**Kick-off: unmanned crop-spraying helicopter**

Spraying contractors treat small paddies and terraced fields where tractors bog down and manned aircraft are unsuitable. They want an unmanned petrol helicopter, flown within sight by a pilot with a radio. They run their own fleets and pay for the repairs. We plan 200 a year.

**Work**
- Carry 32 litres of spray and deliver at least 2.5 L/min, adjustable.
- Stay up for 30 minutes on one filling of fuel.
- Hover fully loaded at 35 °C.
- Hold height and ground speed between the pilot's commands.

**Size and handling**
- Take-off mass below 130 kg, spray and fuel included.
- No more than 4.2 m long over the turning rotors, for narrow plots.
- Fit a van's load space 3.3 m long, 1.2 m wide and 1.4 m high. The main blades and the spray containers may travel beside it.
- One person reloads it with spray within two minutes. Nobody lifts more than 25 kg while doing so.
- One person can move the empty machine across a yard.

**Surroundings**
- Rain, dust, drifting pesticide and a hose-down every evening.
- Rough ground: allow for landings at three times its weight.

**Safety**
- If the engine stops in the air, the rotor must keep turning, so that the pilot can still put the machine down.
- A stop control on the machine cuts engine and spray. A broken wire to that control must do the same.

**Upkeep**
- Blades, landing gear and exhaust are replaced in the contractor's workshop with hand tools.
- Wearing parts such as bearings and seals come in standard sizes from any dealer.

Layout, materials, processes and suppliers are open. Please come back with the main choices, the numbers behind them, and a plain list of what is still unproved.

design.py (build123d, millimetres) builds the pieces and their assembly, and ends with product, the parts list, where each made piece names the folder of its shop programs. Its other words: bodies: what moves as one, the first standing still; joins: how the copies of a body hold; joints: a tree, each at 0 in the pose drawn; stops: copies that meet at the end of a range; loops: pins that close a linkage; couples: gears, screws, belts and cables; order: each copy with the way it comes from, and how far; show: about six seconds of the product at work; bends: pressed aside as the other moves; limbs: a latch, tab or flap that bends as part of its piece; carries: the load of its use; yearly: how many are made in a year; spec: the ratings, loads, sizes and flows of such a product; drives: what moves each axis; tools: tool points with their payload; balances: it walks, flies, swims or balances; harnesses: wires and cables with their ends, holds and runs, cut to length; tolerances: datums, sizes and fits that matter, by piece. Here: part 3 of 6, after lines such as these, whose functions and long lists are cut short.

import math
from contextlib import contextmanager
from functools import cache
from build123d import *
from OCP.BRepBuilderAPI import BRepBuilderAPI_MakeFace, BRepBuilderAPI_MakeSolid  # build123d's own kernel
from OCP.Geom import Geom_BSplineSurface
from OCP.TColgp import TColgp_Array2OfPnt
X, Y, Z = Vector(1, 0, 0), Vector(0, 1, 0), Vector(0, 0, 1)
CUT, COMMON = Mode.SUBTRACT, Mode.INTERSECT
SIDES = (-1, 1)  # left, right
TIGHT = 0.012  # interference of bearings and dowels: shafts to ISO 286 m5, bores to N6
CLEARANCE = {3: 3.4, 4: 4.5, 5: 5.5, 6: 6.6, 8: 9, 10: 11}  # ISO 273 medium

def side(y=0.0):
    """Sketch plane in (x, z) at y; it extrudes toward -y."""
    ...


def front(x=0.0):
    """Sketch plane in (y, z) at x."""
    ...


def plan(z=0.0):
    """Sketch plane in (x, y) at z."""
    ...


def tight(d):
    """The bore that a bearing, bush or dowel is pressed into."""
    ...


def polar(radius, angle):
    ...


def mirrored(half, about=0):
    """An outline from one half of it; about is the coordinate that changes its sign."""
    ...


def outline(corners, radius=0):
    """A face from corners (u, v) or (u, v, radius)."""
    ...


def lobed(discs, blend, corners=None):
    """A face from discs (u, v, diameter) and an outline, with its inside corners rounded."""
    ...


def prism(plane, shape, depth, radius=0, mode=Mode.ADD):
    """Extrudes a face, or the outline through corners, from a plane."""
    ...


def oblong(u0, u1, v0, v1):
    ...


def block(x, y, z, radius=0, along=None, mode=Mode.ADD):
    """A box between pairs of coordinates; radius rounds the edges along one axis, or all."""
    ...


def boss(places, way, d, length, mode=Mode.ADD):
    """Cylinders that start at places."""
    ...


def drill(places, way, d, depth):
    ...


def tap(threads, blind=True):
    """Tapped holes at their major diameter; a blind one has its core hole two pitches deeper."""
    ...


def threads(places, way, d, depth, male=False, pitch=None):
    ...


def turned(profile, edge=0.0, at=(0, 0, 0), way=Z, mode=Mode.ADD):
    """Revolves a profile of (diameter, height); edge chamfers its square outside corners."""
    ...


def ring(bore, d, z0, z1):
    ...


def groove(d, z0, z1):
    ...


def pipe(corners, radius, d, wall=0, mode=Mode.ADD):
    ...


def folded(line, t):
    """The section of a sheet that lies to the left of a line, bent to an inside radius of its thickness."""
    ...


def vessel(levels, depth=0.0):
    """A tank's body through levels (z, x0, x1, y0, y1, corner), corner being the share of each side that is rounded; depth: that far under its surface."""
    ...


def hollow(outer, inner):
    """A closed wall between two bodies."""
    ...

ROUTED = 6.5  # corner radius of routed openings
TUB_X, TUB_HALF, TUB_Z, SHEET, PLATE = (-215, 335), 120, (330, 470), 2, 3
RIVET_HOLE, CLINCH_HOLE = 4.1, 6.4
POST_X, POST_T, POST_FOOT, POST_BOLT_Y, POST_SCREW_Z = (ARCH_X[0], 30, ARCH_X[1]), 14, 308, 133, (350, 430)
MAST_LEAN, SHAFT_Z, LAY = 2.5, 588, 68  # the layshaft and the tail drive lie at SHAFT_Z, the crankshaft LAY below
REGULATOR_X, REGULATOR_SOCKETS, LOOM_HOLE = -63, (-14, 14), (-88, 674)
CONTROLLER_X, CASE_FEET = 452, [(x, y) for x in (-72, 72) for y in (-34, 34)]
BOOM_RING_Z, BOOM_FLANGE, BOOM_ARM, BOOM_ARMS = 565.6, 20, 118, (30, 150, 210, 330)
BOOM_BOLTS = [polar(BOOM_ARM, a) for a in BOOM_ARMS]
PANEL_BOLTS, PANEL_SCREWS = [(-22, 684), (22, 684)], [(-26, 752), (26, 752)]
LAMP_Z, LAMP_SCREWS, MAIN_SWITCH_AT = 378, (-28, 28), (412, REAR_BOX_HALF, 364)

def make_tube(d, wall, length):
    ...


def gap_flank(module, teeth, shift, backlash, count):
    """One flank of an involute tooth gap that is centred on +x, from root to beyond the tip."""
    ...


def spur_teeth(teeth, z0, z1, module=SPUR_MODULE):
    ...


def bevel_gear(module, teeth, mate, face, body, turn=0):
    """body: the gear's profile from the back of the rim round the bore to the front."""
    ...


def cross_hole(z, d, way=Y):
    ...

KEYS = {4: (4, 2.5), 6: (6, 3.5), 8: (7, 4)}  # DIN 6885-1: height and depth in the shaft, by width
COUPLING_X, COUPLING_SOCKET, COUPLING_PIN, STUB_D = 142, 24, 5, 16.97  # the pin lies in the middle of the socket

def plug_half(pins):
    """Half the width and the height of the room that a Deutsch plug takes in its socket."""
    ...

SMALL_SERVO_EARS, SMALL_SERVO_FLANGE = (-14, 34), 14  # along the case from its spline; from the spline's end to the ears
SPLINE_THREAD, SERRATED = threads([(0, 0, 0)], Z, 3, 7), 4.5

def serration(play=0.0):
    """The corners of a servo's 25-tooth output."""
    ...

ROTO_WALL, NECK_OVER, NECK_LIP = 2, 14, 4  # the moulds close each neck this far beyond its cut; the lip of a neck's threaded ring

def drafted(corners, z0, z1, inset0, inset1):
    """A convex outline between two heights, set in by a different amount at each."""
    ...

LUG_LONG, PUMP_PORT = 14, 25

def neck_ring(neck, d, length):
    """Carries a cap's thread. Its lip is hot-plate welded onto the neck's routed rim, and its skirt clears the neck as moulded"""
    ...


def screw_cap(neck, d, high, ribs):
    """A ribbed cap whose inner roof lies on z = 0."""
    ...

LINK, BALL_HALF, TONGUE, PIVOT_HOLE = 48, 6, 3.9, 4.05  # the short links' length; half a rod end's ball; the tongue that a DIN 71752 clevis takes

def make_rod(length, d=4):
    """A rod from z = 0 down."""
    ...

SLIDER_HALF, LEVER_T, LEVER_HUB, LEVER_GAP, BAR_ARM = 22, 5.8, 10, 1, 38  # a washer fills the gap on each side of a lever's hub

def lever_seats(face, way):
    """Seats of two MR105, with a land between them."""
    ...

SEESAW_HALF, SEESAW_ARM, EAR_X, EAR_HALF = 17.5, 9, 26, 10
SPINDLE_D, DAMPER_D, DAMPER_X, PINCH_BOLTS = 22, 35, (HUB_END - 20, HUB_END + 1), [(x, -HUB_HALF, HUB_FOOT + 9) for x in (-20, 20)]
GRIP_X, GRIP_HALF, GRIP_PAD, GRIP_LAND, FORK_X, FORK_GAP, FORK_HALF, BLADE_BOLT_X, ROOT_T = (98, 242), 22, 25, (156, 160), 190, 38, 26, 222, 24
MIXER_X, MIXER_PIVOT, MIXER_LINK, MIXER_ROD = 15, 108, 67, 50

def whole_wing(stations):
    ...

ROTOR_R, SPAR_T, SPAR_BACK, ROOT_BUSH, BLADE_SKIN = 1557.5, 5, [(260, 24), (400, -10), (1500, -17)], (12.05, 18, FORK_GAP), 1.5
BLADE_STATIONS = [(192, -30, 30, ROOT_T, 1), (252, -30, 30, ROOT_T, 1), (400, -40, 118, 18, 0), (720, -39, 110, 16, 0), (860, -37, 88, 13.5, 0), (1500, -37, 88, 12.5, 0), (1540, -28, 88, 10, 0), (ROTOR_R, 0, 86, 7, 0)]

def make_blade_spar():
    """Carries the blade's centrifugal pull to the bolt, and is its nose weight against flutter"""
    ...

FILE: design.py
@cache
def make_blade_core():
    (root, edge), (x0, y0), (x1, y1) = SPAR_BACK
    sections = {root: [(edge, 4), (edge + 3, 4.2), (edge + 6, 3)]}
    for x, lead, trail, thick, _ in BLADE_STATIONS[2:6]:
        ys = y0 + (y1 - y0) * (x - x0) / (x1 - x0), lead + 0.42 * (trail - lead), lead + 0.76 * (trail - lead)
        sections[x] = [(y, share * thick / 2 - BLADE_SKIN) for y, share in zip(ys, (0.92, 0.95, 0.52))]
    with BuildPart() as core:
        add(Solid.make_loft([Wire.make_polygon([(x, y, z) for y, z in mirrored(half, 1)]) for x, half in sections.items()], ruled=True))
    return core.part


def make_main_blade():
    with BuildPart() as blade:
        whole_wing(BLADE_STATIONS)
        drill([(BLADE_BOLT_X, 0, -ROOT_T)], Z, ROOT_BUSH[1] + 0.2, 2 * ROOT_T)
        add([make_blade_spar(), make_blade_core()], mode=CUT)
    return blade.part


SEESAW_END = 118
SEESAW_THREADS = [t for hand in SIDES for t in threads([(hand * MIXER_X, -hand * MIXER_PIVOT, 0)], -hand * X, 4, 6.5)]
TRUNNION_THREADS = [t for hand in SIDES for t in threads([(hand * SEESAW_HALF, 0, 0)], -hand * X, 4, 7)]


def make_seesaw():
    arm, end = SEESAW_ARM, SEESAW_END
    half = [(-arm, -end), (MIXER_X, -end), (MIXER_X, 9 - MIXER_PIVOT, 3), (arm, 17 - MIXER_PIVOT, 7), (arm, -26, 7), (SEESAW_HALF, -14, 4), (SEESAW_HALF, 14, 4), (arm, 26, 7)]
    with BuildPart() as seesaw:
        prism(plan(-arm), half + [(-u, -v, *r) for u, v, *r in half], 2 * arm)
        block((-10.5, 10.5), (-5.2, 5.2), (-arm, arm), 3.2, Axis.Z, CUT)
        drill([(0, -end, 0)], Y, 11, 2 * end)
        for hand in SIDES:
            drill([(0, hand * end, 0)], -hand * Y, 11.97, 10)
        tap(SEESAW_THREADS)
        tap(TRUNNION_THREADS, blind=False)
    return seesaw.part


BRIDGE_POST = 13
BRIDGE_THREADS = [t for hand in SIDES for t in threads([(hand * BAR_ARM, hand * BRIDGE_POST, 0)], -hand * Y, 4, 10)]


def make_bar_bridge():
    """Pitches the stabiliser bar; it arches over the hub's ears."""
    with BuildPart() as bridge:
        prism(side(5), mirrored([(6.5, -7.5, 4), (6.5, 21, 4.5), (BAR_ARM - 5, 21, 5), (BAR_ARM - 5, -5, 4), (BAR_ARM + 5, -5, 4), (BAR_ARM + 5, 28, 14)]), 10)
        for t in BRIDGE_THREADS:
            boss([t["from"]], Vector(t["to"]) - Vector(t["from"]), 8, BRIDGE_POST - 5)
        cross_hole(0, 8.05)
        drill([(0, 0, -8)], Z, 3, 36)
        tap(BRIDGE_THREADS)
    return bridge.part


BAR_HALF, PADDLE_X = 440, 400
PADDLE_STATIONS = [(PADDLE_X, -14, 22, 14, 0), (440, -34, 72, 13, 0), (615, -34, 72, 9, 0), (640, -18, 62, 7, 0)]
PADDLE_THREAD = threads([(PADDLE_X, 0, 0)], X, 8, BAR_HALF - PADDLE_X + 1)


def make_stabiliser_bar():
    with BuildPart() as bar:
        add(make_rod(2 * BAR_HALF, 8))
        cross_hole(-BAR_HALF, 3, X)
    return bar.part


def make_paddle():
    with BuildPart() as paddle:
        whole_wing(PADDLE_STATIONS)
        tap(PADDLE_THREAD)
    return paddle.part


MIXER_THREADS = threads([(LEVER_T, MIXER_PIVOT - y, 0) for y in (MIXER_LINK, MIXER_ROD)], -X, 4, LEVER_T)


def make_mixing_lever():
    with BuildPart() as lever:
        prism(front(), mirrored([(-7.5, 7.8, 6), (MIXER_PIVOT - MIXER_ROD + 5, 5, 4.5)], 1), LEVER_T)
        boss([(0, 0, 0)], X, 14, LEVER_HUB)
        lever_seats((0, 0, 0), X)
        tap(MIXER_THREADS, blind=False)
    return lever.part


# ---------------------------------------------------------------- tail boom, and the tail in the TAIL frame on its rotor's axis

TAIL_X, TAIL_R = 1832.5, 275
TAIL = Pos(TAIL_X, 0, SHAFT_Z)
BOOM_ENDS, BOOM_WALL = ((TUB_X[1] + BOOM_FLANGE, 565.3, 163), (TAIL_X - 38, SHAFT_Z, 92)), 2  # x, height and diameter of root and end
HANGER_X, POD_X = (760, 1260), 1027
TAIL_MODULE, TAIL_TEETH, TAIL_CASE_X, TAIL_CASE_HALF = 2, (14, 30), (-36, 30), (40, 38)
TAIL_CASE_BOLTS, CAP_SCREWS = [(y, z) for y in (-28, 28) for z in (-28, 28)], [(x, z) for x in (-17, 17) for z in (-17, 17)]
SPLINE_MODULE, SPLINE_TEETH, SPLINE_LONG, SPLINE_COLLAR, SPLINE_PIN, BUFFER = 1, 14, 10, 24, 20, (4, 11, 3)  # the pin lies this far inside the tube
REAR_COUPLING_X, COUPLING_LONG, TUBE_SETBACK = -98, 42, COUPLING_SOCKET / 2 + BUFFER[2] + SPLINE_COLLAR
DRIVE_TUBE, DRIVE_TUBE_D = (20, 1.5), 19.95  # its stock, and the size to which it is ground to slide through the hangers' 6804
DRIVE_TUBE_X = (COUPLING_X + TUBE_SETBACK, TAIL_X + REAR_COUPLING_X - TUBE_SETBACK)
COWL_X, COWL_Z, COWL_WALL = (1470, 1935), (550, 644), 1.6


def boom_at(x):
    """Height of the axis and outside diameter."""
    (x0, *root), (x1, *end) = BOOM_ENDS
    return [a + (b - a) * (x - x0) / (x1 - x0) for a, b in zip(root, end)]


def boom_cone(x0, x1, depth=0.0):
    """The boom's cone between two stations, at a depth under its outside."""
    (z0, d0), (z1, d1) = boom_at(x0 - 5), boom_at(x1 + 5)
    axis = Vector(x1 - x0 + 10, 0, z1 - z0)
    cone = Solid.make_cone(d0 / 2 - depth, d1 / 2 - depth, axis.length, Plane((x0 - 5, 0, z0), x_dir=Y.cross(axis), z_dir=axis))
    return (cone & Solid.make_box(x1 - x0, 400, 400, Plane((x0, -200, z0 - 200)))).solid()


def cowl_half(x, z):
    """Half the width of the cowl's flat sides."""
    return 55.5 + 0.014 * (x - COWL_X[0]) + 0.035 * (COWL_Z[1] - z)


def cowl_screw(hand):
    """The place and the outward way of a screw at the cowl's front."""
    x, z = 1506, 585
    return Vector(x, hand * cowl_half(x, z), z), Vector(-0.014, hand, 0.035).normalized()


def boom_skin(x, way):
    """The boom's top (way 1) or underside (-1)."""
    height, d = boom_at(x)
    return Vector(x, 0, height + way * d / 2)


def make_tail_boom():
    (x0, *_), (x1, *_) = BOOM_ENDS
    with BuildPart() as boom:
        add(boom_cone(x0, x1))
        add(boom_cone(x0 - 1, x1 + 1, BOOM_WALL), mode=CUT)
        for at, out in map(cowl_screw, SIDES):
            drill([at], -out, 8, 12)
    return boom.part


RING_THREADS = threads([(*p, 0) for p in BOOM_BOLTS], Z, 8, BOOM_FLANGE)


def make_boom_ring():
    """The boom is bonded on its spigot; its four arms take the boom's moments out to the rear bulkhead's flanges"""
    arm = mirrored([(50, -22), (BOOM_ARM + 11, -10, 9)], 1)
    star = [(*tuple(Vector(u, v).rotate(Axis.Z, a))[:2], *r) for a in BOOM_ARMS for u, v, *r in arm]
    with BuildPart() as root:
        prism(plan(), lobed([(0, 0, 166)], 13, star), BOOM_FLANGE)
        drill([(0, 0, 0)], Z, 136, BOOM_FLANGE)
        turned(ring(151, 157.5, BOOM_FLANGE, BOOM_FLANGE + 24))
        tap(RING_THREADS, blind=False)
    return root.part


def make_hanger(x):
    """Holds a 6804 for the drive tube inside the boom"""
    with BuildPart() as hanger:
        add(boom_cone(x - 4, x + 10, BOOM_WALL + 0.1))
        add(boom_cone(x - 5, x + 7, BOOM_WALL + 3), mode=CUT)
        boss([(x, 0, SHAFT_Z)], X, 39, 8)
        drill([(x, 0, SHAFT_Z)], X, 32.3, 7)
        drill([(x, 0, SHAFT_Z)], X, 28, 10)
        height, d = boom_at(x)
        drill([(x, y, height + z) for a in (0, 180, 235, 305) for y, z in [polar(0.3 * d, a)]], X, round(0.2 * d), 10)
    return hanger.part


def make_drive_tube():
    (x0, x1), (d, wall) = DRIVE_TUBE_X, DRIVE_TUBE
    with BuildPart() as tube:
        turned(ring(d - 2 * wall, DRIVE_TUBE_D, 0, x1 - x0))
        for z in (SPLINE_PIN, x1 - x0 - SPLINE_PIN):
            cross_hole(z, 4)
    return tube.part


SPLINE_NECK = (SPLINE_MODULE * (SPLINE_TEETH - 2.6), SPLINE_LONG, SPLINE_COLLAR - 2)  # room for the hob to run out


def drive_spline_blank():
    tips, end = SPLINE_MODULE * (SPLINE_TEETH + 2), SPLINE_COLLAR + 32
    with BuildPart() as spline:
        turned([(0, 0), (tips, 0), (tips, SPLINE_COLLAR - 2), (19.8, SPLINE_COLLAR - 2), (19.8, SPLINE_COLLAR), (16.9, SPLINE_COLLAR), (16.9, end), (0, end)], 0.5)
        turned(ring(SPLINE_NECK[0], 20, *SPLINE_NECK[1:]), mode=CUT)
    return spline.part


def make_drive_spline():
    """Bonded and pinned in the drive tube. Its short greased teeth slide and rock in the coupling sleeve as the boom bends and the tube grows"""
    with BuildPart() as spline:
        add(drive_spline_blank())
        spur_teeth(SPLINE_TEETH, 0, SPLINE_LONG, SPLINE_MODULE)
        cross_hole(SPLINE_COLLAR + SPLINE_PIN, 4)
    return spline.part


def spline_bore():
    """The corners of the coupling sleeve's teeth."""
    flank = gap_flank(SPLINE_MODULE, SPLINE_TEETH, 0, -0.08, 4)
    gap = [Vector(p.X, -p.Y) for p in flank[::-1]] + flank
    return [tuple(p.rotate(Axis.Z, 360 * k / SPLINE_TEETH))[:2] for k in range(SPLINE_TEETH) for p in gap]


def coupling_sleeve_blank():
    bore = SPLINE_MODULE * (SPLINE_TEETH - 2)
    with BuildPart() as sleeve:
        turned([(17, 0), (24, 0), (24, COUPLING_LONG), (bore, COUPLING_LONG), (bore, COUPLING_SOCKET), (17, COUPLING_SOCKET)], 0.5)
    return sleeve.part


def make_coupling_sleeve():
    with BuildPart() as sleeve:
        add(coupling_sleeve_blank())
        prism(plan(), spline_bore(), COUPLING_LONG, mode=CUT)
        cross_hole(COUPLING_SOCKET / 2, COUPLING_PIN)
    return sleeve.part


PLUG_THREADS = threads([(*p, TAIL_CASE_X[0]) for p in TAIL_CASE_BOLTS], -Z, 4, 16)


def make_boom_plug():
    face = TAIL_CASE_X[0]
    with BuildPart() as plug:  # seats of a 6001 and a 6003
        turned([(tight(28), face + 3), (65.95, face + 3), (65.95, face), (92, face), (92, face - 2), (87.8, face - 2), (87.8, -58), (43, -58), (43, -82), (tight(35), -82), (tight(35), -72), (24, -72), (24, -44), (tight(28), -44)], 0.4)
        tap(PLUG_THREADS)
    return plug.part


def make_tail_input_shaft():
    with BuildPart() as shaft:
        turned([(0, -16), (12 + TIGHT, -16), (12 + TIGHT, -44), (17 + TIGHT, -44), (17 + TIGHT, -85), (STUB_D, -86), (STUB_D, REAR_COUPLING_X - COUPLING_SOCKET / 2), (0, REAR_COUPLING_X - COUPLING_SOCKET / 2)], 0.4)
        cross_hole(-28, 4, X)
        cross_hole(REAR_COUPLING_X, COUPLING_PIN)
    return shaft.part


def make_tail_bevel_wheel():
    with BuildPart() as gear:
        bevel_gear(TAIL_MODULE, *TAIL_TEETH[::-1], 10, [(24, -20.5), (24, -35), (16, -35), (16, -36), (12, -36), (12, -13.5)])
        cross_hole(-28, 4)
    return gear.part


def make_tail_bevel_pinion():
    with BuildPart() as gear:
        bevel_gear(TAIL_MODULE, *TAIL_TEETH, 10, [(21, -41), (15, -41), (15, -42), (12, -42), (12, -22)], 180 / TAIL_TEETH[0])
        cross_hole(-36.5, 4)
    return gear.part


COWL_SEAT = COWL_Z[1] - COWL_WALL - SHAFT_Z
TAIL_TOP_SCREWS, TAIL_FOOT_SCREWS = [(24.5, -14), (24.5, 14)], [(x, y) for x in (-28, 24.5) for y in (-19, 19)]
TAIL_CASE_THREADS = ([t for hand in SIDES for t in threads([(x, hand * TAIL_CASE_HALF[0], z) for x, z in CAP_SCREWS], -hand * Y, 4, 8)]
                     + threads([(*p, COWL_SEAT) for p in TAIL_TOP_SCREWS], -Z, 4, 10) + threads([(*p, -TAIL_CASE_HALF[1]) for p in TAIL_FOOT_SCREWS], Z, 4, 8.1))


def make_tail_gear_case():  # packed with grease between sealed bearings
    (x0, x1), (wide, high) = TAIL_CASE_X, TAIL_CASE_HALF
    with BuildPart() as case:
        block(TAIL_CASE_X, (-wide, wide), (-high, high), 14, Axis.X)
        block((19, x1), (-21, 21), (high, COWL_SEAT))
        drill([(x0, 0, 0)], X, 66, 55)
        cross_hole(0, 38)
        drill([(x0, *p) for p in TAIL_CASE_BOLTS], X, CLEARANCE[4], x1 - x0)
        tap(TAIL_CASE_THREADS)
    return case.part


def make_tail_bearing_cap():
    with BuildPart() as cap:  # seat of a 6901
        turned([(tight(24), 36), (37.96, 36), (37.96, 40), (57, 40), (57, 45), (32, 45), (32, 50), (19, 50), (19, 48), (tight(24), 48)], 0.4)
        drill([(*p, 45) for p in CAP_SCREWS], -Z, CLEARANCE[4], 5)
    return cap.part


TAIL_SERVO_AT, TAIL_ARM, TAIL_HORN, TAIL_HORN_X, TAIL_PITCH, TAIL_TURN = (62, 22), 22, 26, 18, 8, 56
RING_Y = TAIL_SERVO_AT[1] + LINK
YOKE_Y = RING_Y + 22
TAIL_HUB_Y = YOKE_Y + LINK + round(polar(TAIL_HORN, TAIL_PITCH)[1], 2)
YOKE_ARM = polar(TAIL_HORN, TAIL_PITCH)[0]


TAIL_SHAFT_Z = (-TAIL_HUB_Y - 12, -49, 48)  # the hub's end, the step up to the bearings' seat, the gear's end
SLEEVE_GROOVE = (14.3, RING_Y - 3.6, RING_Y - 2.5)  # for a snap ring


def tail_shaft_blank():
    with BuildPart() as shaft:
        turned(ring(0, 12 + TIGHT, *TAIL_SHAFT_Z[::2]), 0.5)
    return shaft.part


def make_tail_shaft():
    with BuildPart() as shaft:
        add(tail_shaft_blank())
        groove(12, *TAIL_SHAFT_Z[:2])
        cross_hole(36.5, 4, Y.rotate(Axis.Z, TAIL_TURN))
        cross_hole(-TAIL_HUB_Y, 4)
    return shaft.part


def make_tail_servo_bracket():
    (x, y), rear, shelf = TAIL_SERVO_AT, TAIL_CASE_X[1], SMALL_SERVO_FLANGE
    with BuildPart() as bracket:
        prism(side(44), folded([(rear, 36), (rear, shelf - SHEET), (x + 18, shelf - SHEET)], SHEET), 80)
        block((x - 10.3, x + 10.3), (y - 30.3, y + 10.3), (shelf - SHEET, shelf), 1, Axis.Z, CUT)
        drill([(x, y - ear, shelf) for ear in SMALL_SERVO_EARS], -Z, CLEARANCE[4], SHEET)
        drill([(rear, *p) for p in TAIL_CASE_BOLTS if p[1] > 0], X, CLEARANCE[4], SHEET)
    return bracket.part


ARM_PLAY = 0.02


def servo_arm_blank():
    with BuildPart() as arm:
        prism(plan(-TONGUE / 2), mirrored([(7, 7, 6), (-TAIL_ARM - 4, 4, 3.5)], 1), TONGUE)
        boss([(0, 0, 0)], Z, 11, SERRATED)
        drill([(0, 0, SERRATED)], -Z, 5.3, 8)
        drill([(-TAIL_ARM, 0, 5)], -Z, PIVOT_HOLE, 8)
    return arm.part


def make_servo_arm():
    with BuildPart() as arm:
        add(servo_arm_blank())
        prism(plan(SERRATED), serration(ARM_PLAY), -8, mode=CUT)
    return arm.part


def make_pitch_ring():
    reach = TAIL_SERVO_AT[0] - TAIL_ARM
    with BuildPart() as collar:
        prism(side(4), lobed([(0, 0, 31)], 3.5, oblong(0, reach + 4, -TONGUE / 2, TONGUE / 2)), 8)
        drill([(0, 4, 0)], -Y, 24.03, 6.5)  # seat of a 6802
        cross_hole(0, 21)
        drill([(reach, 0, 5)], -Z, PIVOT_HOLE, 10)
    return collar.part


def make_pitch_sleeve():
    with BuildPart() as sleeve:  # long enough not to cock under the link's one-sided pull
        turned([(12.05, RING_Y - 5.5), (15 + TIGHT, RING_Y - 5.5), (15 + TIGHT, RING_Y + 2.5), (17.5, RING_Y + 2.5), (17.5, YOKE_Y - 4), (15.04, YOKE_Y - 4), (15.04, YOKE_Y + 4),
                (14.6, YOKE_Y + 5), (14.6, YOKE_Y + 28), (12.05, YOKE_Y + 28)], 0.3)
        groove(*SLEEVE_GROOVE)
    return sleeve.part


def make_pitch_yoke():
    near, far, end = TAIL_HORN_X - TONGUE / 2, TAIL_HORN_X + TONGUE / 2, -TAIL_HORN - 4
    half = [(-12, -11, 8), (near, -11, 3.5), (near, end), (far, end), (far, -2, 8)]
    with BuildPart() as yoke:
        prism(plan(-4), half + [(-u, -v, *r) for u, v, *r in half], 8)
        Cylinder(7.5, 8, mode=CUT)
        for hand in SIDES:
            drill([(hand * 25, -hand * YOKE_ARM, 0)], -hand * X, PIVOT_HOLE, 12)
    return yoke.part


TAIL_HUB_HALF = 39
TAIL_HUB_THREADS = [t for hand in SIDES for t in threads([(0, 0, hand * TAIL_HUB_HALF)], -hand * Z, 5, 12)]


def tail_hub_blank():
    with BuildPart() as hub:
        turned(mirrored([(0, TAIL_HUB_HALF), (8, TAIL_HUB_HALF), (8, 14), (10.4, 14), (10.4, 12), (22, 12)], 1), 0.3)
        tap(TAIL_HUB_THREADS)
    return hub.part


def make_tail_hub():
    with BuildPart() as hub:
        add(tail_hub_blank())
        cross_hole(0, 12.02, X)
        cross_hole(0, 4)
    return hub.part


TAIL_GRIP_X, TAIL_GRIP_HALF, TAIL_LAND, TAIL_FORK_X, TAIL_BOLT_X, TAIL_ROOT_T, TAIL_BUSH = (14, 69), (13, 15), (32, 35), 48, 60, 8, (6.05, 9, 22)
WEIGHT_LONG, WEIGHT_THREADS = 18.5, [t for hand in SIDES for t in threads([(23, 0, hand * TAIL_GRIP_HALF[1])], -hand * Z, 4, 7.5)]


def make_tail_grip():
    (x0, x1), (wide, high) = TAIL_GRIP_X, TAIL_GRIP_HALF
    with BuildPart() as grip:
        block(TAIL_GRIP_X, (-wide, wide), (-high, high), 5, Axis.X)
        prism(front(TAIL_HORN_X - TONGUE / 2), mirrored([(2 - wide, 7), (-wide, 7), (-wide, 4, 3), (-TAIL_HORN - 4, 4, 3)], 1), TONGUE)
        block((TAIL_FORK_X, x1), (-wide, wide), (-TAIL_BUSH[2] / 2, TAIL_BUSH[2] / 2), mode=CUT)
        turned([(0, x0), (tight(16), x0), (tight(16), TAIL_LAND[0]), (11, TAIL_LAND[0]), (11, TAIL_LAND[1]), (21.4, TAIL_LAND[1]), (21.4, x1), (0, x1)], way=X, mode=CUT)  # seats of two 688 and an AXK0821
        drill([(TAIL_BOLT_X, 0, high)], -Z, 6, 2 * high)
        drill([(x0, -TAIL_HORN, 0)], X, PIVOT_HOLE, 8)
        tap(WEIGHT_THREADS, blind=False)
    return grip.part


def make_pitch_weight():
    """Two stand across each tail grip, and cancel most of the spinning blade's urge to lie flat"""
    with BuildPart() as weight:
        turned([(4.2, 0), (8, 0), (8, 10.5), (11, 10.5), (11, WEIGHT_LONG), (4.2, WEIGHT_LONG)], 0.4)
    return weight.part


TAIL_STATIONS = [(49, -14, 14, TAIL_ROOT_T, 1), (73, -14, 14, TAIL_ROOT_T, 1), (108, -17, 43, 6.5, 0), (255, -17, 43, 4.4, 0), (TAIL_R, -8, 40, 3.8, 0)]


def make_tail_blade():
    with BuildPart() as blade:
        whole_wing(TAIL_STATIONS)
        drill([(TAIL_BOLT_X, 0, TAIL_ROOT_T)], -Z, TAIL_BUSH[1] + 0.1, 2 * TAIL_ROOT_T)
    return blade.part


GUARD_PATH = [(6, 0, -40), (6, 0, -87), (122, 0, -312), (168, 0, -278)]
AERIALS = [(Vector(14, -76, -40), Vector(*polar(1, 83)).rotate(Axis.X, 90)), (Vector(-16, -76, -62), Vector(*polar(1, 213)).rotate(Axis.X, 90))]
AERIAL_LONG = 525


def make_tail_bracket():
    """Carries the tail guard and the two aerials."""
    top = -TAIL_CASE_HALF[1]
    with BuildPart() as bracket:
        block((-35, 31), (-26, 26), (top - 12, top), 5, Axis.Z)
        block((-6, 22), (-86, -10), (top - 20, top - 4), 4)
        turned([(0, 0), (38, 0), (38, 12), (26, 40), (0, 40)], at=(GUARD_PATH[0][0], 0, top), way=-Z)
        for mouth, way in AERIALS:
            boss([mouth], -way, 17, 20)
        for mouth, way in AERIALS:
            drill([mouth], -way, 8.1, 14)
        drill(GUARD_PATH[:1], -Z, 14.1, 40)
        drill([(*p, top) for p in TAIL_FOOT_SCREWS], -Z, CLEARANCE[4], 12)
        drill([(*p, top - 12) for p in TAIL_FOOT_SCREWS], -Z, 13, 12)
    return bracket.part


def make_tail_guard():
    with BuildPart() as guard:
        pipe(GUARD_PATH, 28, 14, 1.5)
    return guard.part


def make_aerial():
    with BuildPart() as aerial:
        turned([(0, -13), (8, -13), (8, 0), (13, 0), (13, 28), (7, 40), (6, AERIAL_LONG - 32), (13, AERIAL_LONG - 28), (13, AERIAL_LONG - 3), (8, AERIAL_LONG), (0, AERIAL_LONG)])
    return aerial.part


def cowl_body(depth, x0, x1, low):
    def section(x):
        top, radius = COWL_Z[1] - depth, 46 - 0.075 * (x - COWL_X[0]) - depth
        return front(x) * outline(mirrored([(cowl_half(x, low) - depth, low), (cowl_half(x, top) - depth, top, radius)])).outer_wire()
    return Solid.make_loft([section(x0), section(x1)], ruled=True)


COWL_NOSE = [(COWL_X[0] - 10, 560), (COWL_X[0] + 76, COWL_Z[1] + 10)]
COWL_NOTCH = oblong(TAIL_X - 24, TAIL_X + 54, COWL_Z[0] - 20, SHAFT_Z + 22)

def make_tail_cowl():
    x0, x1 = COWL_X
    with BuildPart() as cowl:
        add(cowl_body(0, x0, x1, COWL_Z[0]))
        add(cowl_body(COWL_WALL, x0 - 1, x1 + 1, COWL_Z[0] - 1), mode=CUT)
        prism(side(80), [*COWL_NOSE, (COWL_NOSE[0][0], COWL_NOSE[1][1])], 160, mode=CUT)
        prism(side(80), COWL_NOTCH, 40, ROUTED, CUT)
        drill([(TAIL_X + x, y, COWL_Z[1]) for x, y in TAIL_TOP_SCREWS], -Z, CLEARANCE[4], 3)
        for at, out in map(cowl_screw, SIDES):
            drill([at + out], -out, CLEARANCE[4], 4)
    return cowl.part


def make_tail_cap():
    x, (low, top) = COWL_X[1], COWL_Z
    end = lambda depth: Plane((x + 20 - depth, 0, 604), x_dir=Y, z_dir=(1, 0, -0.25)) * outline(mirrored([(34 - depth, depth - 40), (58 - depth, 38 - depth)]), 10 - depth).outer_wire()
    rim = lambda at, depth: front(at) * outline(mirrored([(cowl_half(x, low) - depth, low + depth), (cowl_half(x, top) - depth, top - depth)]), 11.5 - depth).outer_wire()
    lip, land = COWL_WALL + 0.15, 2  # the land keeps the rim from running out to a feather edge
    with BuildPart() as cap:
        add([Solid.make_loft([rim(x, 0), rim(x + land, 0), end(0)], ruled=True), Solid.make_loft([rim(x - 6, lip), rim(x, lip)], ruled=True)])
        add(Solid.make_loft([rim(x - 6, lip + 2), rim(x, lip + 2), end(2.5)], ruled=True), mode=CUT)
    return cap.part


FIN_LEVELS = [(z, x0, x1, -half, half, 0.9) for z, x0, x1, half in ((COWL_Z[1], 1566, 1848, 27), (659, 1566, 1842, 27), (673, 1622, 1836, 26), (720, 1700, 1862, 22), (790, 1812, 1922, 17), (838, 1888, 1964, 14))]


def make_tail_fin():
    with BuildPart() as fin:
        add(hollow(vessel(FIN_LEVELS), vessel(FIN_LEVELS, ROTO_WALL)))
    return fin.part


LABEL_X, LABEL_T = (1130, 1370), 0.2


def make_rotor_label():
    """Lies over the boom's upper half, and reads from both sides"""
    with BuildPart() as label:
        add(boom_cone(*LABEL_X, -0.1 - LABEL_T))
        add(boom_cone(LABEL_X[0] - 1, LABEL_X[1] + 1, -0.1), mode=CUT)
        block(LABEL_X, (-100, 100), (585, 700), mode=COMMON)
    return label.part


POD_Z, POD_SCREWS = 648, [(x, y) for x in (-42, 42) for y in (-34, 34)]


def make_pod_saddle():
    with BuildPart() as saddle:
        block((POD_X - 50, POD_X + 50), (-42, 42), (612, POD_Z), 8, Axis.Z)
        add(boom_cone(POD_X - 60, POD_X + 60, -0.1), mode=CUT)
        block((POD_X - 30, POD_X + 30), (-50, 50), (600, 630), 8, Axis.Y, CUT)
        block((POD_X - 30, POD_X + 30), (-28, 28), (600, POD_Z), 8, Axis.Z, CUT)
        drill([(POD_X + x, -42, POD_Z - 9) for x in range(-21, 22, 14)], Y, 9, 84)
        drill([(POD_X + x, y, POD_Z) for x, y in POD_SCREWS], -Z, 3.3, 11)
    return saddle.part


def make_satellite_pod():
    with BuildPart() as pod:
        block((-56, 56), (-42, 42), (0, 3), 10, Axis.Z)
        add(vessel([(3, -54, 54, -34, 34, 1), (26, -53, 53, -33, 33, 1), (38, -34, 34, -22, 22, 1), (40, -12, 12, -8, 8, 1)]))
        drill([(*p, 0) for p in POD_SCREWS], Z, CLEARANCE[4], 3)
    return pod.part


# ---------------------------------------------------------------- electrics

BOARD, BOARD_T, BOARD_Z, BOARD_HOLES = (112, 80), 1.6, 9, [(x, y) for x in (-51, 51) for y in (-22, 22)]
CASE_HALF, CASE_WALL, CASE_HIGH, LID_HOLES = (66, 45), 4, 31, [(x, y) for x in (-61, 61) for y in (-24, 24)]
GASKET_T, GASKET_SHUT, LID_T, LID_SEAT, LID_STOP_D = 4, 2.5, 5, 2.5, 5.2
CASE_VENT, CASE_VENT_AT = (8, 14, 0.3), (CASE_HALF[0], 0, 19)  # its hole, and the diameter and thickness of the membrane over it
HEADER_Y, HEADER_Z = (28, 50), (BOARD_Z + BOARD_T, CASE_HIGH)  # from its back to its mouth; from the board to the gasket
PIN_PITCH, PIN_ROWS, POWER_PITCH = 4.45, (30.5, 36.85), 6.7  # Deutsch DT13 headers, and the DTP header of two ways
HEADERS = {"Flight board": {"J1": (-36, -1, 12), "J2": (8, -1, 12), "J3": (44, -1, 4), "J4": (32, 1, 12), "J5": (-5, 1, 6), "J6": (-38, 1, 8)},  # x, the long wall that it stands in, and its pins
           "Power board": {"J1": (15, -1, 2), "J2": (-5.5, -1, 2), "J3": (-37, -1, 12), "J4": (42, -1, 8)}}


def header_pins(x, hand, pins):
    """The holes of a header, which count along the inner row and back along the outer one, and their diameter."""
    if pins == 2:
        return [(x + hand * k * POWER_PITCH / 2, hand * sum(PIN_ROWS) / 2) for k in SIDES], 2.7
    return [(x + hand * (min(k, pins - 1 - k) - (pins - 2) / 4) * PIN_PITCH, hand * PIN_ROWS[k >= pins / 2]) for k in range(pins)], 1.8


def make_board(name):
    with BuildPart() as board:
        block(*((-v / 2, v / 2) for v in BOARD), (0, BOARD_T))
        for places, d in ((BOARD_HOLES, 3.2), *(header_pins(*header) for header in HEADERS[name].values())):
            drill([(*p, 0) for p in places], Z, d, BOARD_T)
    return board.part


def make_header(pins):
    """A sealed right-angle socket that stands on the board and fills a notch in the case's wall; its pins and its mouth are left off"""
    wide = plug_half(pins)[0]
    with BuildPart() as header:
        block((-wide - 2, wide + 2), HEADER_Y, HEADER_Z)
        block((-wide - 4, wide + 4), (CASE_HALF[1] + 0.1, CASE_HALF[1] + 2), (HEADER_Z[0] - 3, HEADER_Z[1]))
    return header.part


def make_electronics_case(board):
    long, wide = CASE_HALF
    with BuildPart() as case:
        block((-long, long), (-wide, wide), (0, CASE_HIGH), 6, Axis.Z)
        block((-long - 13, long + 13), (-wide, wide), (0, 3), 8, Axis.Z)
        block((CASE_WALL - long, long - CASE_WALL), (CASE_WALL - wide, wide - CASE_WALL), (2, CASE_HIGH), 2, Axis.Z, CUT)
        for x, hand, pins in HEADERS[board].values():
            half = plug_half(pins)[0] + 2.15
            block((x - half, x + half), (hand * HEADER_Y[0], hand * wide), (HEADER_Z[0] - 0.15, CASE_HIGH), mode=CUT)
        for places, d, top in ((BOARD_HOLES, 7.5, BOARD_Z), (LID_HOLES, 9, CASE_HIGH)):
            boss([(*p, 0) for p in places], Z, d, top)
            drill([(*p, top) for p in places], -Z, 2.3, min(top - 2, 10))
        drill([(*p, 0) for p in CASE_FEET], Z, CLEARANCE[4], 3)
        drill([CASE_VENT_AT], -X, CASE_VENT[0], CASE_WALL)
    return case.part


def make_case_vent():
    """Keeps water out, and the inside of the case and its barometer at the outside pressure"""
    with BuildPart() as vent:
        boss([(0, 0, 0)], X, *CASE_VENT[1:])
    return vent.part


def make_case_gasket():  # soft closed-cell EPDM sponge
    long, wide = CASE_HALF
    with BuildPart() as gasket:
        block((-long, long), (-wide, wide), (0, GASKET_T), 6, Axis.Z)
        block((10 - long, long - 10), (CASE_WALL - wide, wide - CASE_WALL), (0, GASKET_T), 3, Axis.Z, CUT)
        drill([(*p, 0) for p in LID_HOLES], Z, LID_STOP_D, GASKET_T)
    return gasket.part


def make_case_lid():
    long, wide = CASE_HALF
    with BuildPart() as lid:
        block((-long, long), (-wide, wide), (0, LID_T), 6, Axis.Z)
        crown = mirrored(mirrored([(38, 40), (56, 22)], 1))
        add(drafted(crown, LID_T, 9, 0.1, 7))
        add(drafted(crown, 0, 7, 1.2, 8), mode=CUT)
        boss([(*p, 0) for p in LID_HOLES], -Z, LID_STOP_D, GASKET_SHUT)  # stops that set the gasket's squeeze
        for d, depth in ((3.2, LID_T + GASKET_SHUT), (6, LID_T - LID_SEAT)):
            drill([(*p, LID_T) for p in LID_HOLES], -Z, d, depth)
    return lid.part


POST_HIGH = 40
RUBBER_POST_THREADS = threads([(0, 0, 0)], Z, 4, 9) + threads([(0, 0, POST_HIGH)], -Z, 4, 9)


def make_damper_post():
    with BuildPart() as post:
        turned([(0, 0), (18, 0), (18, 4), (13, 6), (13, 22), (19, 23), (15, POST_HIGH), (0, POST_HIGH)])
        tap(RUBBER_POST_THREADS)
    return post.part


PANEL_X, PANEL_TOP, SWITCHES = (TUB_X[1] - PLATE, 390), 778, [(362, -19), (362, 0), (362, 19)]


def make_control_panel():
    x0, x1 = PANEL_X
    with BuildPart() as panel:
        block(PANEL_X, (-35, 35), (742, PANEL_TOP), 5, Axis.Z)
        block((x0 + 14, x1 - 2), (-33, 33), (742, PANEL_TOP - 2), 4, Axis.Z, CUT)
        block((x0 + 2, x0 + 15), (-20, 20), (742, PANEL_TOP - 2), mode=CUT)
        drill([(x0, *p) for p in PANEL_SCREWS], X, 3.3, 12)
        drill([(*p, PANEL_TOP) for p in SWITCHES], -Z, 12.4, 2)
    return panel.part


def make_panel_switch(d=12, high=10):
    with BuildPart() as switch:
        turned([(0, -20), (d - 1.5, -20), (d - 1.5, -10), (d, -10), (d, 0), (d + 5, 0), (d + 5, 3), (d - 1, 3), (d - 1, high - 1), (0, high)])
    return switch.part


def make_switch_nut(d):
    with BuildPart() as nut:
        prism(plan(), hexagon(d + 2.5), 2.5)
        drill([(0, 0, 0)], Z, d, 2.5)
    return nut.part


FUSE_THREADS = threads([(0, y, 8) for y in (-35, -62)], -Z, 5, 10)  # behind the main fuse, and behind the starter's


def make_main_fuse():
    """Lies on the battery, its tab under the plus terminal's screw"""
    with BuildPart() as fuse:
        block((-10, 10), (-72, -13), (-4, 4), 3, Axis.Z)
        boss([t["from"] for t in FUSE_THREADS], -Z, 12, 4)
        block((-6, 6), (-16, 6), (0, 0.8), 3, Axis.Z)
        drill([(0, 0, 0)], Z, CLEARANCE[5], 1)
        tap(FUSE_THREADS, blind=False)
    return fuse.part


LAMP_THREADS = threads([(0, y, 0) for y in LAMP_SCREWS], X, 4, 9)


def make_warning_lamp():
    with BuildPart() as lamp:
        prism(side(48), [(0, -28), (20, -28, 6), (34, 28, 6), (0, 28)], 96)
        tap(LAMP_THREADS)
    return lamp.part


def make_regulator():
    with BuildPart() as regulator:
        block((-44, 44), (0, -6), (-24, 24), 8, Axis.Y)
        block((-28, 28), (0, -14), (-38, 38), 3, Axis.Y)
        for z in range(-35, 36, 10):
            block((-28, 28), (-14, -26), (z - 1.2, z + 1.2))
        for x in REGULATOR_SOCKETS:
            block((x - 11, x + 11), (0, 8), (-10, 10), 4, Axis.Y)
        drill([(x, 0, 0) for x in (-37, 37)], -Y, CLEARANCE[5], 6)
    return regulator.part


# ---------------------------------------------------------------- sprayer

TRAY_Z, WING_Y = POST_FOOT - PLATE, 280
TANK_X, TANK_Y, TANK_MOUTH, TANK_NECK, TANK_TOP, OUTLET_Y = 40, 353, 150, 166, 408, -105
TANK_RIM = TANK_TOP - NECK_LIP
TANK_LEVELS = [(0, -50, 50, -138, -72, 0.9), (14, -88, 88, -144, -20, 0.9), (70, -132, 132, -144, 80, 0.85), (150, -150, 150, -138, 130, 0.8), (240, -151, 151, -136, 133, 0.8),
               (318, -150, 150, -134, 133, 0.8), (360, -122, 122, -112, 112, 0.9), (378, -94, 94, -94, 94, 1)]  # y points outboard
CARRIER_D, CARRIER_BEND, HOOP_X, HOOP_Y = 16, 32, 152, -108
HOOP_PATH = mirrored([(-HOOP_X, HOOP_Y, -43), (-HOOP_X, HOOP_Y, 400), (-88, -66, 500)])
BEAM, BEAM_CORNER, BEAM_BOLT_Y = 25, 0.5, 165
SPRAY_BOOM_X, BOOM_PIVOT, BOOM_RISE, BOOM_TAIL, BOOM_LONG, DROP_LEAN, DROP_LONG, NOZZLE_LONG = {-1: -83, 1: 260}, (290, TRAY_Z - 19), 7, 30, 403, 12, 76, 48
FORK_SCREWS = (-17, -32)
PUMP_X, PUMP_Y, PUMP_SCREWS, STRAINER_X, STRAINER_SCREWS, CENTRE_NOZZLE_X = 116, 42, (-30, 30), -30, (-18, 18), 255
PUMP_GUARD_X, PUMP_GUARD_BOLTS = (60, 170), [(x, y) for x in (75, 155) for y in (-106, 106)]


def tank_place(hand):
    return Pos(TANK_X, hand * TANK_Y, POST_FOOT) * Rot(0, 0, 90 - 90 * hand)


def fork_place(hand):
    return Pos(SPRAY_BOOM_X[hand], hand * BOOM_PIVOT[0], BOOM_PIVOT[1]) * Rot(0, 0, 90 - 90 * hand)


def make_sprayer_tray():
    holes = lambda places, d: drill([(x, y, TRAY_Z) for x, y, *_ in places], Z, d, PLATE)
    window = lambda x, y: block(x, y, (TRAY_Z, POST_FOOT), 14, Axis.Z, CUT)
    with BuildPart() as tray:
        prism(plan(TRAY_Z), mirrored([(-186, 148), (-128, 148), (-128, WING_Y), (278, WING_Y), (278, 148), (316, 148)], 1), PLATE, 8)
        window((-152, -58), (-116, 116))
        window((-4, 60), (-116, 116))
        for hand in SIDES:
            window((100, 170), (hand * 160, hand * 258))
            window((208, 282), (hand * 28, hand * 116))
            holes([(x, hand * POST_BOLT_Y) for x in POST_X], CLEARANCE[6])
            holes([(TANK_X + x, hand * BEAM_BOLT_Y) for x in (-HOOP_X, HOOP_X)] + [(fork_place(hand) * Pos(0, y)).position for y in FORK_SCREWS], CLEARANCE[5])
            holes([(TANK_X + x, hand * (TANK_Y + HOOP_Y)) for x in (-HOOP_X, HOOP_X)], CARRIER_D + 0.5)
            holes([(TANK_X, hand * (TANK_Y + OUTLET_Y))], 30.3)
            holes([(tank_place(hand) * Pos(0, OUTLET_Y) * Pos(t["from"])).position for t in SOCKET_THREADS], CLEARANCE[4])
            holes([(PUMP_X + x, hand * PUMP_Y) for x in PUMP_SCREWS] + [(CENTRE_NOZZLE_X, hand * 15)], CLEARANCE[4])
        holes([(STRAINER_X, y) for y in STRAINER_SCREWS], CLEARANCE[4])
        holes(PUMP_GUARD_BOLTS, CLEARANCE[5])
    return tray.part


BEAM_HOLES = [(Y * hand * y - way * (BEAM / 2), way, d, depth) for hand in SIDES for y, way, d, depth in (  # a bolt in the top wall and the way to its head; the hoop's leg and its lock pin
    (BEAM_BOLT_Y, -Z, CLEARANCE[5], 8), (BEAM_BOLT_Y, Z, 10, 8), (TANK_Y + HOOP_Y, -Z, CARRIER_D + 0.5, BEAM + 6), (TANK_Y + HOOP_Y, X, 5.1, BEAM + 6))]
LOCK_AT = Vector(-HOOP_X, HOOP_Y, -PLATE - BEAM / 2)


def make_sprayer_beam():
    with BuildPart() as beam:
        block((-BEAM / 2, BEAM / 2), (-WING_Y, WING_Y), (-BEAM / 2, BEAM / 2), BEAM_CORNER, Axis.Y)
        block((1.5 - BEAM / 2, BEAM / 2 - 1.5), (-WING_Y, WING_Y), (1.5 - BEAM / 2, BEAM / 2 - 1.5), mode=CUT)
        for at, *hole in BEAM_HOLES:
            drill([at], *hole)
    return beam.part


def make_lock_pin():
    with BuildPart() as pin:  # its sprung ball is left off
        turned([(0, -31), (4, -31), (5, -30), (5, 0), (9, 0), (9, 6), (14, 8), (14, 12), (0, 12)])
    return pin.part


@cache
def spray_tank_body(depth=0):
    with BuildPart() as body:
        add(vessel(TANK_LEVELS, depth))
        boss([(0, 0, TANK_RIM + NECK_OVER - depth)], -Z, TANK_MOUTH - 2 * depth, 55)
    return body.part


def make_spray_tank():
    with BuildPart() as tank:
        add(hollow(spray_tank_body(), spray_tank_body(ROTO_WALL)))
        drill([(0, 0, TANK_RIM)], Z, 2 * TANK_NECK, 2 * NECK_OVER)
        drill([(0, OUTLET_Y, 0)], Z, 16, 5)
    return tank.part


NECK_PLATE_Z = TANK_LEVELS[-1][0]


def make_neck_ring():
    return neck_ring(TANK_MOUTH, TANK_NECK, TANK_TOP - NECK_PLATE_Z)


def make_tank_cap():
    with BuildPart() as cap:
        screw_cap(TANK_NECK, 174, TANK_TOP + 3 - NECK_PLATE_Z - PLATE, 16)
    return cap.part


def make_carrier_hoop():
    with BuildPart() as hoop:
        pipe(HOOP_PATH, CARRIER_BEND, CARRIER_D, 1.2)
        drill([LOCK_AT - X * CARRIER_D], X, 7, 2 * CARRIER_D)
    return hoop.part


def make_neck_plate():
    """Welded into the hoop; the cap clamps it on the tank's shoulder."""
    with BuildPart() as plate:
        prism(plan(), lobed([(0, 0, 190)], 10, mirrored([(40, -70), (HOOP_X, HOOP_Y - 12), (HOOP_X, HOOP_Y + 12), (80, -20)])), PLATE)
        drill([(0, 0, 0)], Z, TANK_NECK + 2, PLATE)
        drill([(hand * HOOP_X, HOOP_Y, 0) for hand in SIDES], Z, CARRIER_D + 0.2, PLATE)
    return plate.part


@cache
def stand_lugs():
    """Where the stand's two lugs sit on the tank's sloping underside, and their ways out."""
    hits = [min(vessel(TANK_LEVELS).find_intersection_points(Axis((hand * 45, 300, 82), -Y)), key=lambda hit: -hit[0].Y) for hand in SIDES]
    return [(point, normal * math.copysign(1, normal.Y)) for point, normal in hits]


def stand_path():
    point, out = stand_lugs()[0]
    middle, along = point + out * (LUG_LONG + CARRIER_D / 2), X - out * out.X
    corner, crown = (middle + along * ((x - middle.X) / along.X) for x in (-80, 0))
    return mirrored([(-104, corner.Y + 36, -72), tuple(corner), (0, crown.Y, crown.Z)])


def make_tank_stand():
    with BuildPart() as stand:
        pipe(stand_path(), CARRIER_BEND, CARRIER_D, 1.2)
        for point, out in stand_lugs():
            drill([point], out, 6.2, 40)
    return stand.part


def make_tank_valve():
    with BuildPart() as valve:
        turned([(10, 2), (15.8, 2), (15.8, 0), (24, 0), (24, -3), (18, -3), (18, -24), (10, -24)])
    return valve.part


def barb(at, way):
    """A tail for 8 mm hose."""
    boss([at], way, 8, 14)


SOCKET_THREADS = threads([(hand * 10, -46, -PLATE) for hand in SIDES], -Z, 4, 7)


def make_tank_socket():
    with BuildPart() as socket_:
        turned([(24.4, 0), (30, 0), (30, -PLATE), (38, -PLATE), (38, -10), (28, -10), (28, -42), (0, -42), (0, -38), (18.1, -38), (18.1, -3.2), (24.4, -3.2)])
        block((-16, 16), (-53, -12), (-10, -PLATE), 5, Axis.Z)
        tap(SOCKET_THREADS, blind=False)
        barb((0, -12, -32), -Y)
        drill([(0, 0, -32)], -Y, 6, 30)
    return socket_.part


PUMP_THREADS = threads([(x, 0, 0) for x in PUMP_SCREWS], -Z, 4, 8)
STRAINER_THREADS = threads([(0, y, 0) for y in STRAINER_SCREWS], -Z, 4, 8)


def make_side_pump(outlets=SIDES):
    with BuildPart() as pump:
        block((-38, 38), (-12, 12), (-20, 0))
        turned([(0, -30), (52, -30), (52, 52), (40, 60), (0, 60)], at=(0, 0, -42), way=X)
        block((-62, -30), (-26, 26), (-95, -16), 10, Axis.X)
        barb((-62, 0, -42), -X)
        for way in outlets:
            barb((way * 16 - 46, 0, -82), way * X)
        tap(PUMP_THREADS)
    return pump.part


def make_centre_pump():
    return make_side_pump(outlets=[1])


def make_strainer():
    with BuildPart() as strainer:
        block((-22, 22), (-52, 52), (-52, 0), 10, Axis.Z)
        turned([(0, -118), (34, -118), (42, -108), (42, -52), (0, -52)])
        for hand in SIDES:
            barb((0, hand * 52, -29), hand * Y)
            barb((22, hand * PUMP_Y, -42), X)
        tap(STRAINER_THREADS)
    return strainer.part


def make_pump_guard():
    x0, x1 = PUMP_GUARD_X
    with BuildPart() as guard:
        prism(front(x0), folded(mirrored([(116, TRAY_Z), (92, TRAY_Z), (92, 186)]), SHEET), x1 - x0)
        block((x0 + 16, x1 - 16), (-100, 100), (204, 240), 10, Axis.Y, CUT)
        drill([(*p, TRAY_Z) for p in PUMP_GUARD_BOLTS], -Z, CLEARANCE[5], SHEET)
    return guard.part


in_boom = lambda y, z: Vector(0, y, z).rotate(Axis.X, -BOOM_RISE)  # from level to the spread boom's own frame
FORK_THREADS = threads([in_boom(y, 19) for y in FORK_SCREWS], in_boom(0, -1), 5, 10)


def make_boom_fork():
    """The spread boom's tail bears on its roof, the folded boom on the roof's end."""
    r = CARRIER_D / 2
    end = -r * math.tan(math.radians(45 - BOOM_RISE / 2))
    with BuildPart() as fork:
        prism(front(-14), [(*tuple(in_boom(y, z))[1:], *radius) for y, z, *radius in ((-40, 19), (-40, -4), (-12, -13, 8), (13, -13, 12), (13, 19, 12))], 28)
        prism(front(-r), [(-45, r), (-45, -20), (20, -20), (20, 25), (end, 25), (end, r)], CARRIER_D, mode=CUT)
        cross_hole(0, 5.3, X)
        tap(FORK_THREADS)
    return fork.part


def make_spray_boom():
    with BuildPart() as boom:
        add(make_tube(CARRIER_D, 2, BOOM_TAIL + BOOM_LONG - 10))
        cross_hole(BOOM_TAIL, 5.2, X)
    return boom.part


DROP_WAY = Vector(0, *polar(1, DROP_LEAN - BOOM_RISE - 90))


def make_boom_elbow():
    with BuildPart() as elbow:
        boss([(0, 10, 0)], -Y, 21, 42)
        boss([(0, 0, 0)], DROP_WAY, 17, 30)
        drill([(0, -10, 0)], -Y, CARRIER_D + 0.1, 25)
        drill([DROP_WAY * 10], DROP_WAY, 12.1, 25)
    return elbow.part


def make_drop_tube():
    return make_tube(12, 1, DROP_LONG)


CENTRE_DROP = 160


def make_centre_drop_tube():
    return make_tube(12, 1, CENTRE_DROP)


def make_drop_socket():
    with BuildPart() as socket_:
        block((-9, 9), (-22, 22), (-13, 0), 6, Axis.Z)
        boss([(0, 0, 0)], -Z, 18, 30)
        drill([(0, 0, -5)], -Z, 12.1, 25)
        drill([(0, hand * 15, 0) for hand in SIDES], -Z, 3.3, 11)
    return socket_.part


def make_nozzle_body():
    """Clamps on a drop tube that ends at the origin; z points along the spray."""
    with BuildPart() as body:
        boss([(0, 0, -14)], Z, 19, 42)
        boss([(0, 0, 28)], Z, 16, 8)
        turned([(0, 0), (16, 0), (16, 14), (28, 14), (28, 28), (0, 28)], at=(0, 0, 12), way=X)
        barb((0, 8, 12), Y)
        drill([(0, 0, 0)], -Z, 12, 14)
        drill([(0, 0, 8)], Z, 6, 28)
        drill([(0, 0, 12)], Y, 5, 22)
    return body.part


def make_nozzle_cap():
    with BuildPart() as cap:
        turned([(0, 28), (25, 28), (25, 38), (12, 40), (9, NOZZLE_LONG), (0, NOZZLE_LONG)])
        block((-18, 18), (-2, 2), (28, 38))
        turned([(0, 28), (16, 28), (16, 37), (3, 37), (3, NOZZLE_LONG - 1), (0, NOZZLE_LONG - 1)], mode=CUT)
        block((-0.5, 0.5), (-6, 6), (NOZZLE_LONG - 2, NOZZLE_LONG), mode=CUT)
    return cap.part


# ---------------------------------------------------------------- standard parts

BEARINGS = {"6005": (25, 47, 12), "6906": (30, 47, 9), "6806": (30, 42, 7), "6003": (17, 35, 10), "6001": (12, 28, 8), "6901": (12, 24, 6), "6810": (50, 65, 7), "CSK30PP": (30, 62, 16),
            "NUP205": (25, 52, 15), "NU203": (17, 40, 12), "6804": (20, 32, 7), "6802": (15, 24, 5), "688": (8, 16, 5), "685": (5, 11, 5), "MR105": (5, 10, 4)}
THRUST_BEARINGS = {"81104": (20, 35, 10), "AXK0821": (8, 21, 4)}
NEEDLE_CUP = (SPINDLE_D + 0.03, 28, 20)
SHOULDERS = {4: (3, 6, 7, 3), 5: (4, 5, 9, 4), 6: (5, 9.5, 10, 4.5), 10: (8, 13, 16, 7), 12: (10, 16, 18, 9)}  # thread and its length, head and its height; from 6 on to ISO 7379
HEADS = {"ISO4762": {3: (5.5, 3), 4: (7, 4), 5: (8.5, 5), 6: (10, 6), 8: (13, 8), 10: (16, 10)}, "ISO7380": {3: (5.7, 1.65), 4: (7.6, 2.2), 5: (9.5, 2.75), 6: (10.5, 3.3)},
         "TAPPING": {2.9: (5.5, 2.4), 4.2: (8, 3.5)}}
NUTS = {3: (5.5, 2.4, 4), 4: (7, 3.2, 5), 5: (8, 4.7, 6.2), 6: (10, 5.2, 7), 8: (13, 6.8, 9.2), 10: (16, 8.4, 11.4)}


def hexagon(across):
    return [polar(across / math.sqrt(3), a) for a in range(0, 360, 60)]


def socket(z, across, depth):
    prism(plan(z), hexagon(across), -depth, mode=CUT)


def make_screw(standard, d, length):
    head, high = HEADS[standard][d]
    crown = [(head, 0.9 * high), (0.9 * head, high)] if standard == "ISO4762" else [(head, 0.2 * high), (0.82 * head, 0.65 * high), (0.62 * head, high)]
    with BuildPart() as screw:
        turned([(0, -length), (0.75 * d, -length), (d, 0.12 * d - length), (d, 0), (head, 0), *crown, (0, high)])
        socket(high, 0.62 * d, 0.55 * high)
    return screw.part


def make_shoulder_screw(d, length):
    thread, run, head, high = SHOULDERS[d]
    with BuildPart() as screw:
        turned([(0, -length - run), (thread, -length - run), (thread, -length), (d - 0.02, -length), (d - 0.02, 0), (head, 0), (head, high), (0, high)])
        socket(high, d / 2, 0.6 * high)
    return screw.part


def make_clinch_nut():
    with BuildPart() as nut:
        turned([(5, -1.8), (CLINCH_HOLE, -1.8), (CLINCH_HOLE, 0), (9, 0), (9, 4), (5, 4)])
    return nut.part


def make_end_cap(d, width):
    with BuildPart() as cap:
        turned([(0, width), (d + 0.2, width), (d + 0.2, 0), (d - 3, 0), (d - 3, width - 1.5), (0, width - 1.5)], 0.5)
    return cap.part


def make_nut(d):
    across, body, high = NUTS[d]
    with BuildPart() as nut:
        prism(plan(), hexagon(across), body)
        boss([(0, 0, 0)], Z, 0.9 * across, high)
        drill([(0, 0, 0)], Z, d, high)
    return nut.part


def make_thin_nut(d):
    with BuildPart() as nut:
        prism(plan(), hexagon(NUTS[d][0]), d / 2)
        drill([(0, 0, 0)], Z, d, d)
    return nut.part


def make_rivet(d, grip):
    with BuildPart() as rivet:
        turned([(0, 2), (d, 1.7), (1.75 * d, 0), (d, 0), (d, -grip), (1.5 * d, -grip), (1.4 * d, -grip - 2), (0, -grip - 2)])
    return rivet.part


def make_pin(d, length):
    with BuildPart() as pin:
        boss([(0, 0, 0)], Z, d, length)
    return pin.part


def make_coiled_pin(d, length):
    with BuildPart() as pin:
        turned(ring(0.4 * d, d + 0.1, 0, length))  # free, it is 4% over its hole (ISO 8748)
    return pin.part


def make_key(width, length):
    high, deep = KEYS[width]
    with BuildPart() as key:
        prism(front(-deep), oblong(-width / 2, width / 2, -length / 2, length / 2), high, width / 2)
    return key.part


def make_ring(bore, d, width):
    """A washer, shim, spacer or bush."""
    with BuildPart() as part:
        turned(ring(bore, d, 0, width), 0.4 * (width > 4 and d - bore > 3))
    return part.part


def make_snap_ring(bore, d, width):
    with BuildPart() as clip:
        turned(ring(bore, d, 0, width))
        block((0, d), (-0.1 * bore, 0.1 * bore), (0, width), mode=CUT)
    return clip.part


def make_seal(bore, d, width):
    with BuildPart() as seal:
        turned([(bore + 1, 0), (d - 0.8, 0), (d + 0.25, 0.8), (d + 0.25, width - 0.8), (d - 0.8, width), (bore + 1, width), (bore - 0.6, width / 2)])
    return seal.part


def make_o_ring(bore, cord):
    with BuildPart() as seal:
        Torus((bore + cord) / 2, cord / 2)
    return seal.part


def make_bearing_ring(size, outer):
    """The row of balls or rollers is a ridge on the inner ring"""
    bore, d, width = BEARINGS[size]
    race, rim = bore + 0.32 * (d - bore), d - min(4, 0.3 * (d - bore))
    track = lambda play: [(race + 2 * play + 1.2 * out, width / 2 + hand * (width / 5 + play)) for out, hand in ((0, -1), (1, -1), (1, 1), (0, 1))]
    with BuildPart() as part:
        if outer:
            turned([(race + 0.1, 0.2), (rim, 0.2), (rim, 0), (d - 0.8, 0), (d, 0.4), (d, width - 0.4), (d - 0.8, width), (rim, width), (rim, width - 0.2), (race + 0.1, width - 0.2), *track(0.05)[::-1]])
        else:
            turned([(bore, 0.4), (bore + 0.8, 0), (race, 0), *track(0), (race, width), (bore + 0.8, width), (bore, width - 0.4)])
    return part.part


def make_thrust_washer(size, outer):
    bore, d, width = THRUST_BEARINGS[size]
    return make_ring(bore + 0.4 * outer, d, width / 2)
